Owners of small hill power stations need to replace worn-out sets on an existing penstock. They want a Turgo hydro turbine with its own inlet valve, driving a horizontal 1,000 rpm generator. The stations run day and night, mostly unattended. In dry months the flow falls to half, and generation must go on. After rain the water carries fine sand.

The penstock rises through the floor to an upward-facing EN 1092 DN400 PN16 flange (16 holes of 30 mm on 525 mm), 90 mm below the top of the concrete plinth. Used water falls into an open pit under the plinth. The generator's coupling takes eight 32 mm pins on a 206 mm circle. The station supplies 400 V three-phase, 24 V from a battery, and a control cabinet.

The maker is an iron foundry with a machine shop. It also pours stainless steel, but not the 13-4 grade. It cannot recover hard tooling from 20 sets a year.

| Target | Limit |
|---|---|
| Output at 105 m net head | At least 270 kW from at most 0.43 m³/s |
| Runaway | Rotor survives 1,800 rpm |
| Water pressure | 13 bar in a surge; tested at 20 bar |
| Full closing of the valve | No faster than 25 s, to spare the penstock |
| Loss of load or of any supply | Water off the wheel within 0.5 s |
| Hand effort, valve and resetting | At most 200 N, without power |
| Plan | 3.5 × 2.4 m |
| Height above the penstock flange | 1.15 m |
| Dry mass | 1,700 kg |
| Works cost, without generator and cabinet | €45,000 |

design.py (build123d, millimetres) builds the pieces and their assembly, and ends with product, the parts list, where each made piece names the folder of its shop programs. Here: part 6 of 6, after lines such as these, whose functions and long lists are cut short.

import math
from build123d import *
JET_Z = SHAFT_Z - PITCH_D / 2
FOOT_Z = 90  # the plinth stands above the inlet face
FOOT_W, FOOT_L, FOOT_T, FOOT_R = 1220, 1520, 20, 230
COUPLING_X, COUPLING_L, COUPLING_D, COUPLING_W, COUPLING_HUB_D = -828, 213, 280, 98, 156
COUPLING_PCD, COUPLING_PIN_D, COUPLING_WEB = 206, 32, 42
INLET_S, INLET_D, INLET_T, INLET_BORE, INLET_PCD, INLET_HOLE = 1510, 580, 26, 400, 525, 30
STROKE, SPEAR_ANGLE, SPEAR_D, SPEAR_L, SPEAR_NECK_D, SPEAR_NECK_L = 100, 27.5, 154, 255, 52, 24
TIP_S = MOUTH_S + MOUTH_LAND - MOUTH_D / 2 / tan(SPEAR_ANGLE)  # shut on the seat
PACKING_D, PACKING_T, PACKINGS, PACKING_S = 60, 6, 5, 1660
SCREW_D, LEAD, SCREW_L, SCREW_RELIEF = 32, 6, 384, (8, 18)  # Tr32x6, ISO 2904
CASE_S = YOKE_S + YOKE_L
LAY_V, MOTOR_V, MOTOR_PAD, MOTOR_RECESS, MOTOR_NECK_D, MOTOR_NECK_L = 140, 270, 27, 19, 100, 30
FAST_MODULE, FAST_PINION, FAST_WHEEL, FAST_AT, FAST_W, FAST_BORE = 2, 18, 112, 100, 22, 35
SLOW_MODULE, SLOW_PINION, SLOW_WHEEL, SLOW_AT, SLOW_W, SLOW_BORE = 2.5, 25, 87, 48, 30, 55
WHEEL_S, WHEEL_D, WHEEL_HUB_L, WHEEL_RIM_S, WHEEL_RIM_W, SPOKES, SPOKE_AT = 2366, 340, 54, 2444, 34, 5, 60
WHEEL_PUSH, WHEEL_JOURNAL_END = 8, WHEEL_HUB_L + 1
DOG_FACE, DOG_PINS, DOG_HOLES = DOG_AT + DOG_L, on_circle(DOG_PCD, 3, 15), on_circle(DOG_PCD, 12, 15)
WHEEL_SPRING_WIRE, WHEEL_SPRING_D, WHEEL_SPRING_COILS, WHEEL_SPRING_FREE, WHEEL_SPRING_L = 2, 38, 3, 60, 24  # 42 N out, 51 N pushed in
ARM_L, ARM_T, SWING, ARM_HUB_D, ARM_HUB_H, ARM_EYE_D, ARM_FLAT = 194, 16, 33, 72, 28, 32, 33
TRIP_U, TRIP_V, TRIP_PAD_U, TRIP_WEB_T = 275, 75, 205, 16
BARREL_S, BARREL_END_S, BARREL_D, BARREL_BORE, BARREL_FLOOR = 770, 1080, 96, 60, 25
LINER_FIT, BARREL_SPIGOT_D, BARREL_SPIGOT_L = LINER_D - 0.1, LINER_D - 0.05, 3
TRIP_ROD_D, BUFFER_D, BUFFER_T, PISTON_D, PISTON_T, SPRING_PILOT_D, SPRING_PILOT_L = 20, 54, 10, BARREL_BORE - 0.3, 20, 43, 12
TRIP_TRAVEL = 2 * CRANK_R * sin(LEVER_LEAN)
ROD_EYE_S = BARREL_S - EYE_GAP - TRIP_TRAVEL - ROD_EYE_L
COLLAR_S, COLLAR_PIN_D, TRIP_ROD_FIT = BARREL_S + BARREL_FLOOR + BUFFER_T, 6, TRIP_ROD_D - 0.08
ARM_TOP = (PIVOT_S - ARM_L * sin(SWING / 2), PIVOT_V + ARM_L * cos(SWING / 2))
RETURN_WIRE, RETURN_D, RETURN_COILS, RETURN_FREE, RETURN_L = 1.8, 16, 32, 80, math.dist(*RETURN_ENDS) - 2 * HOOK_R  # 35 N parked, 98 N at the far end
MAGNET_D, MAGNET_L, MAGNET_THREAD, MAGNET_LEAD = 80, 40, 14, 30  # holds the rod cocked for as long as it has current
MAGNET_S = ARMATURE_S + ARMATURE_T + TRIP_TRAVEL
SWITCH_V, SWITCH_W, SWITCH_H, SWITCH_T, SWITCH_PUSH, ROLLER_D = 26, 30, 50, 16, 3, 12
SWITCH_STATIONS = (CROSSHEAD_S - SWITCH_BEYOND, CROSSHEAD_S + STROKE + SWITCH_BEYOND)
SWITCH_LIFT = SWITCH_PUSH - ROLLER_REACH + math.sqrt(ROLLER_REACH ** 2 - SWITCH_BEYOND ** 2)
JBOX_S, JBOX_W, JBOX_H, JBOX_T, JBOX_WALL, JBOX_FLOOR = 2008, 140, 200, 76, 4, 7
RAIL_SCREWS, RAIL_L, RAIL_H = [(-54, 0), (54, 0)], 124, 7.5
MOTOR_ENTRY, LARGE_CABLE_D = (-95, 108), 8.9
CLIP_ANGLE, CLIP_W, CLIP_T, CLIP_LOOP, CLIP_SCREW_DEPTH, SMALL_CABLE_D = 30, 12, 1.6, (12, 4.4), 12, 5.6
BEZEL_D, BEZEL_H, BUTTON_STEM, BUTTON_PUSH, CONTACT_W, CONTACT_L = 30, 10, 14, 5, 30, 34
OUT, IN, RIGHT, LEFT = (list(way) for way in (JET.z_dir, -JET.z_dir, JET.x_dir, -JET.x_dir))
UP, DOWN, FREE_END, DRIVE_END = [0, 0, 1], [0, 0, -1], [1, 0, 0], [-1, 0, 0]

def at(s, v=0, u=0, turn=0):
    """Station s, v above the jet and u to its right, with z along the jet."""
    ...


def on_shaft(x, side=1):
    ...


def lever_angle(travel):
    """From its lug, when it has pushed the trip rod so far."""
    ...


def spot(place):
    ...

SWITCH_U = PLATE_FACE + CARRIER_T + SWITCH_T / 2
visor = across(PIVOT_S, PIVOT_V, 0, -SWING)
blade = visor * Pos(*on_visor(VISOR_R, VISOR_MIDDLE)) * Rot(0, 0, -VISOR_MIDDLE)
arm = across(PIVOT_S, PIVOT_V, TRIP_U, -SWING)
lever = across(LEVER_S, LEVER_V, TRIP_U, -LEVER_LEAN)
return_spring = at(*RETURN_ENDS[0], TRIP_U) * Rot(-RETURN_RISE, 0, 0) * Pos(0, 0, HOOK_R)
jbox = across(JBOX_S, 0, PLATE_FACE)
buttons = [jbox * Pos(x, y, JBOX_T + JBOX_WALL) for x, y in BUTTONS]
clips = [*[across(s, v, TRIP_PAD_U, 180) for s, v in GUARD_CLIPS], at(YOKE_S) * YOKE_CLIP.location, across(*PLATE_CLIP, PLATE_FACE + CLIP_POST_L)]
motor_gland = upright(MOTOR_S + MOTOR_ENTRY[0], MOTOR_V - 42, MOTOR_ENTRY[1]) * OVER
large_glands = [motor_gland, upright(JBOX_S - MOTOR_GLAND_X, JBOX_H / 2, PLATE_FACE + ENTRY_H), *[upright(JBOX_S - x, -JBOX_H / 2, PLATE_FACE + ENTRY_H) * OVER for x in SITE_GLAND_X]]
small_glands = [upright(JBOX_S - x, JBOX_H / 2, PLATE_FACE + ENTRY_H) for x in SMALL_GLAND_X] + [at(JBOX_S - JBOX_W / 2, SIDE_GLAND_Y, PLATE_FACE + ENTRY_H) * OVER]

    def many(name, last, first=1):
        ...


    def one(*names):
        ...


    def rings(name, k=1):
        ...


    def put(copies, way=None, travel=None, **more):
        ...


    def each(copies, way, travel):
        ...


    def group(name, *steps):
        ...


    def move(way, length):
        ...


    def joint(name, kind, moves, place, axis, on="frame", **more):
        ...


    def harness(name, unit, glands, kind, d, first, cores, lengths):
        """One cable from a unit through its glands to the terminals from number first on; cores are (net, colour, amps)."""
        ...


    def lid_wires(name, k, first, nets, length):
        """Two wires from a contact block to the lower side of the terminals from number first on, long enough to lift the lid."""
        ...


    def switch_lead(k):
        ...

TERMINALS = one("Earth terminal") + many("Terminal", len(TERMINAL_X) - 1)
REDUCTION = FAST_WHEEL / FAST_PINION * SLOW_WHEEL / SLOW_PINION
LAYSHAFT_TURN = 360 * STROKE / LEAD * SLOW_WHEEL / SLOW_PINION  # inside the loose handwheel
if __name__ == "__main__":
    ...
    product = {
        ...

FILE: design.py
        "joints": [
            joint("runner", "hinge", "rotor", on_shaft(0), FREE_END, holds_by="load"),
            joint("spear", "slide", "spear", at(PACKING_S), OUT, range=[0, STROKE]),
            joint("drive nut", "hinge", "drive nut", at(CASE_S + SLOW_AT), OUT),
            joint("layshaft", "hinge", "layshaft", at(CASE_S + SLOW_AT, LAY_V), OUT),
            joint("handwheel", "turn-slide", "handwheel", at(WHEEL_S + WHEEL_HUB_L / 2, LAY_V), IN, on="layshaft", range=[0, WHEEL_PUSH]),
            joint("motor", "hinge", "motor rotor", at(CASE_S + FAST_AT, MOTOR_V), OUT),
            joint("lever", "hinge", "lever", lever, RIGHT, range=[0, lever_angle(TRIP_TRAVEL)], after={"trip rod": TRIP_TRAVEL}),  # it pushes the rod ahead of it, and comes back alone
            joint("trip rod", "slide", "trip rod", at(BARREL_END_S, TRIP_V, TRIP_U), OUT, range=[0, TRIP_TRAVEL], holds_by=one("Holding magnet", "Armature")),
            joint("deflector", "hinge", "deflector", visor, RIGHT, range=[0, SWING + 0.2]),
            joint("links", "hinge", "links", at(*ARM_TOP, TRIP_U), RIGHT, on="deflector"),
            joint("stop button", "slide", "stop knob", buttons[1], LEFT, range=[0, BUTTON_PUSH], holds_by=one("Stop button", "Stop knob")),
            joint("selector", "hinge", "selector knob", buttons[0], LEFT, range=[0, 90], holds_by=one("Selector", "Selector knob")),
            joint("shut switch", "slide", "shut plunger", at(SWITCH_STATIONS[0], SWITCH_V, SWITCH_U), UP, range=[-SWITCH_LIFT, SWITCH_PUSH - SWITCH_LIFT]),
            joint("open switch", "slide", "open plunger", at(SWITCH_STATIONS[1], SWITCH_V, SWITCH_U), UP, range=[0, SWITCH_PUSH]),
        ],
        "stops": [
            {"joint": "spear", "at": 0, "between": one("Spear tip", "Mouth ring")},
            {"joint": "spear", "at": STROKE, "between": one("Spear screw", "Thrust cap")},
            {"joint": "handwheel.slide", "at": 0, "between": one("Handwheel bush", "Handwheel washer")},
            {"joint": "handwheel.slide", "at": WHEEL_PUSH, "between": one("Handwheel bush", "Dog collar")},
            {"joint": "lever", "at": 0, "between": one("Lever fork", "Barrel cap")},
            {"joint": "lever", "at": lever_angle(TRIP_TRAVEL), "between": one("Fork pin", "Catch block")},
            {"joint": "trip rod", "at": 0, "between": one("Spring collar", "Buffer")},
            {"joint": "trip rod", "at": TRIP_TRAVEL, "between": one("Armature", "Holding magnet")},
        ],
        "loops": [
            {"between": ["links", "trip rod"], "at": spot(at(ROD_EYE_S, TRIP_V, TRIP_U)), "axis": RIGHT},
        ],
        "couples": [
            {"follows": "drive nut", "drive": "spear", "ratio": -360 / LEAD, "between": one("Drive nut", "Spear screw")},
            {"follows": "layshaft", "drive": "drive nut", "ratio": -SLOW_WHEEL / SLOW_PINION, "between": one("Layshaft", "Slow wheel")},
            {"follows": "motor", "drive": "layshaft", "ratio": -FAST_WHEEL / FAST_PINION, "between": one("Motor pinion", "Fast wheel")},
        ],
        "followers": [
            *[{"joint": name, "between": [f"Switch plunger-{k}", "Guide pin-1"], "toward": -1} for k, name in ((1, "shut switch"), (2, "open switch"))],
        ],
        "springs": [
            {"copy": "Trip spring-1", "from": ["trip rod", spot(at(COLLAR_S + PISTON_T, TRIP_V, TRIP_U))], "to": ["frame", spot(at(BARREL_END_S - BARREL_SPIGOT_L, TRIP_V, TRIP_U))]},
            {"copy": "Return spring-1", "from": ["frame", spot(return_spring)], "to": ["lever", spot(return_spring * Pos(0, 0, RETURN_L))]},
            {"copy": "Handwheel spring-1", "from": ["layshaft", spot(at(WHEEL_S + DOG_FACE, LAY_V))], "to": ["handwheel", spot(at(WHEEL_S + DOG_FACE + WHEEL_SPRING_L, LAY_V))]},
        ],
        "drives": [
            # The motor's 7.6 N m gives 155 at the slow wheel; the clutch passes 80 (95 to break away) to a screw of 30% efficiency. The water loads the shut spear with 12 kN
            {"joint": "spear", "by": one("Motor case", "Motor shaft"), "rated": 25000, "peak": 30000, "speed": 690 / 60 / REDUCTION * LEAD, "brake": False},
        ],
        "tools": [
            {"on": "Spear tip-1", "at": spot(at(TIP_S + 2)), "payload_kg": 0},
            {"on": "Coupling half-1", "at": spot(on_shaft(COUPLING_X)), "payload_kg": 10},  # the generator coupling's pins and bushes
        ],
        # The control cabinet stands apart; its cables come through the two lower glands to the terminals.
        #   400 V three-phase, 2.1 A, from its motor breaker and reversing contactors: spear motor, four cores of 7 x 1 mm2
        #   24 V DC, 0.9 A, fused 2 A, from the station battery through the stop button, 2 x 0.75 mm2, to both of these circuits:
        #     the contactors' coils, 0.2 A. In their common lead lie the motor's thermal protector (two more cores of its cable) and the selector, 2 x 0.75 mm2,
        #       which bars the motor while the handwheel is used. Each coil has its limit switch, 2 x 0.75 mm2; the shut switch acts through a 1 s off-delay
        #     the holding magnet, 0.63 A, through the overspeed and mains relays' closed contacts, two cores of 4 x 0.5 mm2. Any break drops the deflector;
        #       the other two cores tell the cabinet whether the armature is held
        "harnesses": [
            harness("Motor cable", {"on": "Motor case-1", "by": "screw", "at": spot(motor_gland * Pos(0, 0, -80)), "out": DOWN, "row": IN, "pitch": 8},
                    [("Large cable gland-1", motor_gland), ("Large cable gland-2", large_glands[1])], "7x1 cable", LARGE_CABLE_D, 0,
                    [("PE", "green-yellow", 0), ("U", "brown", 2.1), ("V", "black", 2.1), ("W", "grey", 2.1), ("HOT", "red", 0.2), ("HOT_COIL", "white", 0.2)], (89, 130, 81)),
            harness("Open switch cable", switch_lead(1), [("Small cable gland-2", small_glands[1])], "2x0.75 cable", SMALL_CABLE_D, 8,
                    [("OPEN", "brown", 0.2), ("OPEN_COIL", "blue", 0.2)], (135, 85)),
            harness("Shut switch cable", switch_lead(0), [("Small cable gland-1", small_glands[0])], "2x0.75 cable", SMALL_CABLE_D, 6,
                    [("SHUT", "brown", 0.2), ("SHUT_COIL", "blue", 0.2)], (280, 83)),
            harness("Magnet cable", {"on": "Holding magnet-1", "by": "lead", "at": spot(at(MAGNET_S + MAGNET_L, TRIP_V, TRIP_U - MAGNET_LEAD)), "out": OUT},
                    [*[(f"Cable clip-{k}", clip * Pos(-8, *CLIP_LOOP) * Rot(0, 90, 0)) for k, clip in enumerate(clips, 1)], ("Small cable gland-3", small_glands[2])],
                    "4x0.5 cable", SMALL_CABLE_D, 10, [("HOLD", "brown", 0.63), ("0V", "blue", 0.63), ("SENSE", "black", 0.02), ("HELD", "white", 0.02)], (134, 74, 125, 110, 83, 82)),
            lid_wires("Selector wires", 0, 14, [("MOTOR", 0.2), ("MOTOR_COIL", 0.2)], 200),
            lid_wires("Stop button wires", 1, 16, [("+24V", 0.9), ("RUN", 0.9)], 160),
        ],
        "fills": [{"in": "Gear case-1", "of": "mineral oil", "litres": 5.5}],  # CLP 220, up to the level plug
        "stands": False,
        "mounted": one("Base", "Inlet bend"),
        "order": [
            put("Base-1"),
            put("Pivot bush-1", RIGHT, 50), put("Pivot bush-2", LEFT, 50), put("Pivot bush-3", RIGHT, 50),
            group("deflector", put("Deflector cheek-1"), put(one("Deflector hub", "Deflector"), RIGHT, 20), put("Deflector cheek-2", RIGHT, 20)),
            put("@deflector", path=[move(IN, 110), [-250, 0, 0], [0, 200, 0], [0, 0, 500]]),
            group("deflector shaft", put("Deflector shaft-1"), put("Pivot O-ring-1", RIGHT, 80), put("Arm key-1", list(Plane(arm).x_dir), 10)),
            put("@deflector shaft", RIGHT, 400),
            put(many("Deflector pin", 2), list(Plane(visor).x_dir), 65),
            put("Deflector arm-1", RIGHT, 45), put("Arm screw-1", list(-Plane(arm).x_dir), 20),

            group("rod support", put("Rod support-1"), put("Rod bush-1", IN, 82), put("Bush circlip-1", IN, 12)),
            group("nozzle", put("Nozzle holder-1"), put("@rod support", OUT, 80), put("Holder O-ring-1", OUT, 10), put("Port O-ring-1", IN, 280), put("Mouth O-ring-1", IN, 10)),
            group("spear", put("Spear rod-1"), put("Spear tip-1", IN, 60), put("Tip screw-1", RIGHT, 15)),
            group("bypass", put("Bypass flange-1"), put("Bypass blank-1", RIGHT, 25), put("Bypass O-ring-1", RIGHT, 10)),
            group("injector",
                  put("Inlet bend-1"), put("Rod bush-2", OUT, 150), put("Eye bolt-1", UP, 35),
                  put("@nozzle", IN, 50), *each(many("Holder bolt", 4), OUT, 50),
                  put("@spear", IN, 1450), put("Mouth ring-1", IN, 160), put(many("Mouth screw", 8), IN, 45),
                  *each(one("Spreader ring") + many("Packing ring", PACKINGS) + one("Backing ring"), OUT, 170),
                  put(many("Gland stud", 2), OUT, 20), put("Gland follower-1", OUT, 120), put(many("Gland nut", 2), OUT, 20),
                  put("@bypass", LEFT, 20), put(many("Bypass bolt", 6), LEFT, 40)),
            put(many("Port stud", 16), OUT, 30), put("@injector", OUT, 520), *each(many("Port washer", 16), OUT, 30), *each(many("Port nut", 16), OUT, 30),

            *[group(f"labyrinth {k}", put(f"Labyrinth ring-{k}"), put(f"Labyrinth O-ring-{k}", way, 20)) for k, way in ((1, DRIVE_END), (2, FREE_END))],
            group("rotor",
                  put("Main shaft-1"), put("Runner key-1", UP, 20), put("Runner-1", FREE_END, 450), put("Runner lock nut-1", FREE_END, 300),
                  put("Flinger-1", DRIVE_END, 560), put("Flinger-2", FREE_END, 230), put(many("Flinger screw", 2), UP, 20),
                  put("@labyrinth 1", DRIVE_END, 460), put("@labyrinth 2", FREE_END, 145), put("Locating ring-1", DRIVE_END, 420), put("Locating ring-2", FREE_END, 90),
                  put(rings("Fixed bearing"), DRIVE_END, 420), put(rings("Free bearing"), FREE_END, 80),
                  put("Bearing lock nut-1", DRIVE_END, 370), put("Bearing lock nut-2", FREE_END, 30),
                  put("Open cover-1", DRIVE_END, 370), put("Coupling key-1", UP, 20), put("Coupling half-1", DRIVE_END, 220),
                  put("End plate-1", DRIVE_END, 35), put(many("End plate bolt", 2), DRIVE_END, 60)),
            put("@rotor", UP, 350), put(many("Labyrinth screw", 2), UP, 12),  # with each fin in the middle of its groove
            put(many("Cap stud", 8), UP, 35), put(many("Bearing cap", 2), UP, 130), put(many("Draw dowel", 4), UP, 50), put(many("Cap washer", 8), UP, 30), put(many("Cap nut", 8), UP, 30),
            put("Blind cover-1", FREE_END, 50), *each(many("Cover bolt", 8), DRIVE_END, 45), put(many("Cover bolt", 16, 9), FREE_END, 45), put(many("Grease plug", 2), UP, 20),
            put("Drain screw-1", DRIVE_END, 15), put("Drain screw-2", FREE_END, 15),
            put("Hood-1", UP, 320), put(many("Draw dowel", 6, 5), UP, 50), put(many("Dowel nut", 6), UP, 20), put(many("Hood bolt", 12), UP, 45),

            group("drive nut", put("Drive nut-1"),
                  *each(one("Clutch plate", "Clutch lining", "Slow wheel") + ["Clutch lining-2", "Clutch plate-2"] + one("Disc spring", "Clutch nut"), OUT, 135)),
            group("motor pinion", put("Motor pinion-1"), put(rings("Bearing 6008"), IN, 55)),
            group("thrust cap", put("Thrust cap-1"), put("Nose seal-1", IN, 15), put("Grease nipple-1", RIGHT, 10)),
            group("layshaft", put("Layshaft-1"), put("Fast wheel key-1", UP, 10), put("Fast wheel-1", OUT, 215), put("Layshaft spacer-1", OUT, 190), put(rings("Bearing 6206"), OUT, 175)),
            group("gear cover", put("Gear cover-1"), put("Gear cover O-ring-1", IN, 10), put(many("Jacking screw", 2), OUT, 35)),
            group("layshaft cap", put("Layshaft cap-1"), put("Layshaft seal-1", IN, 25)),
            group("gearbox",
                  put("Gear case-1"), put("Nut seal-1", IN, 12), put("Oil plug-1", RIGHT, 15), put("Oil plug-2", DOWN, 15),
                  *[put(rings(name), OUT, 140) for name in ("Thrust bearing", "Bearing 6205")],
                  put("@drive nut", path=[move(OUT, 38), [0, 0, 24], move(OUT, 120)]), put("@motor pinion", OUT, 170), put("@layshaft", OUT, 150),
                  put(rings("Thrust bearing", 2), OUT, 35), put(rings("Bearing 6204"), OUT, 35),
                  put(many("Gear cover dowel", 2), OUT, 20), put("@gear cover", OUT, 180), *each(many("Gear cover screw", 8), OUT, 50),
                  put("Thrust shim-1", OUT, 15), put("@thrust cap", OUT, 20), put(many("Thrust cap screw", 6), OUT, 25), put("@layshaft cap", OUT, 155), put("Pinion cap-1", OUT, 20),
                  put(many("Small cap screw", 10), OUT, 25), put("Grease screw-1", OUT, 15), put("Filler plug-1", UP, 20),
                  put("Spear screw-1", IN, 132, lead=LEAD, at=spot(at(CASE_S)))),
            put("Crosshead-1", OUT, 40), put("Yoke-1", OUT, 100), *each(many("Yoke bolt", 6), OUT, 62),
            put("@gearbox", OUT, 390), *each(many("Case screw", 4), IN, 42),
            put("Guide pin-1", RIGHT, 170), *each(one("Guide pin washer", "Guide pin nut"), LEFT, 80), put("Guide plate-1", RIGHT, 35), put(many("Plate screw", 4), RIGHT, 30),
            put("Opening scale-1", UP, 10), put(many("Scale screw", 2), UP, 15), put("Pointer-1", UP, 80),
            group("handwheel", put("Handwheel-1"), put("Handwheel bush-1", OUT, 50), put(many("Dog pin", 3), IN, 30)),
            put("Handwheel key-1", UP, 10), put("Dog collar-1", OUT, 110), put("Dog collar screw-1", path=[move(DOWN, 20), move(LEFT, 250)]), put("Handwheel spring-1", OUT, 90),
            put("@handwheel", OUT, 90), put("Handwheel washer-1", OUT, 60), put("Handwheel nut-1", OUT, 50),
            put(one("Motor case", "Motor cowl", "Motor shaft"), IN, 55), *each(many("Motor screw", 4), IN, 32),

            group("barrel cap", put("Barrel cap-1"), put("Trip bush-2", IN, 30)),
            group("caged spring",
                  put("Trip rod-1"), put("Spring collar-1", IN, 200), put("Collar pin-1", RIGHT, 60), put("Piston seal-1", IN, 200),
                  put("Trip spring-1", OUT, 470), put("@barrel cap", OUT, 215), *each(one("Caging washer", "Caging nut"), OUT, 145)),
            group("fork", put("Lever fork-1"), put("Fork pin-1", LEFT, 25), put("Fork pin-2", RIGHT, 25)),
            group("trip unit",
                  put("Trip frame-1"), put("Trip bush-1", IN, 30), put("Barrel liner-1", OUT, 280), put("Bleed screw-1", DOWN, 12), put("Buffer-1", OUT, 290),
                  put("@caged spring", OUT, 480), put(many("Barrel screw", 4), OUT, 35), put("Rod eye-1", IN, 20), put("Catch nut-1", OUT, 35), put("Catch block-1", OUT, 25),
                  put("Spring anchor-1", UP, 20), put("Return spring-1", RIGHT, 60),
                  put("@fork", list(Plane(lever).y_dir), 260), put("Lever handle-1", list(Plane(lever).y_dir), 25), put(many("Lever pin", 2), RIGHT, 60),
                  put(many("E-clip", 4, 3), UP, 15), *each(one("Armature pad", "Armature", "Armature screw"), OUT, 30),
                  put("Magnet post-1", UP, 20), put(many("Post screw", 2), UP, 40), put("Holding magnet-1", IN, 20), put("Magnet screw-1", OUT, 45),
                  put("Trip guard-1", UP, 200), put(many("Guard screw", 2), LEFT, 15), put("Roof bolt-1", UP, 20)),
            put("@trip unit", RIGHT, 100), put(many("Trip frame screw", 4), RIGHT, 40),
            put(many("Link", 2), UP, 60), put(many("Link pin", 2), RIGHT, 36), put(many("E-clip", 2), UP, 15),

            put("Standpipe O-ring-1", UP, 10), put("Standpipe-1", UP, 20), put("Gauge washer-1", UP, 25), put(one("Pressure gauge", "Gauge stem", "Gauge glass"), UP, 20),
            *[group(f"switch {k}", put(f"Switch carrier-{k}"), put([f"Limit switch-{k}", f"Switch plunger-{k}"], RIGHT, 25), put(many("Switch screw", 2 * k, 2 * k - 1), RIGHT, 25)) for k in (1, 2)],
            *each(["@switch 1", "@switch 2"], RIGHT, 25), put(many("Carrier washer", 4), RIGHT, 20), put(many("Carrier screw", 4), RIGHT, 20),
            put("Junction box-1", RIGHT, 20), put(many("Box sealing washer", 4), RIGHT, 80), put(many("Box screw", 4), RIGHT, 90),
            put("Terminal rail-1", RIGHT, 80), put(many("Rail screw", 2), RIGHT, 80),
            *each(TERMINALS, RIGHT, 75),
            put(many("Cable clip", 2), RIGHT, 20), put(many("Clip screw", 2), RIGHT, 20), put(many("Clip nut", 2), LEFT, 15),
            *each(["Cable clip-3", "Yoke clip screw-1"], list(Plane(clips[2]).z_dir), 20),
            *each(["Clip post-1", "Cable clip-4", "Clip post screw-1"], RIGHT, 45),
            put("Large cable gland-1", DOWN, 10), put(["Large cable gland-2"] + many("Small cable gland", 2), UP, 10), put("Small cable gland-3", IN, 10), put(many("Large cable gland", 4, 3), DOWN, 10),
            group("lid", put("Junction lid-1"), put(one("Selector", "Selector knob"), RIGHT, 20), put(one("Stop button", "Stop knob"), RIGHT, 20), put(many("Contact block", 2), LEFT, 20)),
            put("@lid", RIGHT, 40), put(many("Lid screw", 4), RIGHT, 20),
        ],
        "show": [
            *[{"move": {"lever": lever_angle(travel - 0.3), "trip rod": travel}, "seconds": 0.1, "steady": True} for travel in (TRIP_TRAVEL * k / 8 for k in range(9))],
            {"move": {"lever": 0}, "seconds": 0.5},
            {"move": {"spear": STROKE, "handwheel.turn": LAYSHAFT_TURN, "runner": 720}, "seconds": 2.5},
            {"move": {"runner": 1440}, "seconds": 1, "steady": True},
            {"move": {"stop button": BUTTON_PUSH, "runner": 1620}, "seconds": 0.3, "steady": True},
            {"move": {"trip rod": 0, "runner": 1800}, "seconds": 0.4, "steady": True},
            {"move": {"stop button": 0, "spear": 0, "handwheel.turn": 0, "runner": 2160}, "seconds": 2},
        ],
        "spec": {
            "size": [3110, 2130, 1005],
            "grams": 1500000,
            "volts": 400, "amps": 2.1, "hz": 50, "ka": 6, "watts": 550, "watts_lost": 300, "cooling": "IC411", "ip": "IP54",  # of the spear motor
            "mates": [
                ["Inlet bend-1", f"PCD {INLET_PCD}", spot(at(INLET_S, -JET_Z)), DOWN],
                ["Coupling half-1", f"PCD {COUPLING_PCD}", spot(on_shaft(COUPLING_X)), DRIVE_END],
                ["Terminal rail-1", "DIN rail", spot(jbox * Pos(0, 0, JBOX_FLOOR + RAIL_H)), RIGHT],
            ],
            "flows": [{"of": "water", "bar": 13, "in": spot(at(INLET_S, INLET_T - JET_Z)), "out": [0, 0, FOOT_Z + FOOT_T], "open": {"spear": STROKE}, "shut": {"spear": 0}, "bore": 30}],
            "work": [{"drive": "trip rod", "by": "spring", "out": "deflector", "travel": SWING}],
            "loads": [
                {"in": "Inlet bend-1", "bar": 13},  # 105 m and a quarter more for water hammer
                {"on": "Runner-1", "newtons": 15500, "way": IN, "at": spot(at(0))},
                {"on": "Deflector-1", "newtons": 17000, "way": list(Plane(blade).y_dir), "at": spot(blade)},
                {"joint": "runner", "newton_metres": 2865},
                {"joint": "spear", "newtons": 12000},
                {"joint": "lever", "newtons": 250},  # cocking takes 170
            ],
        },
    }
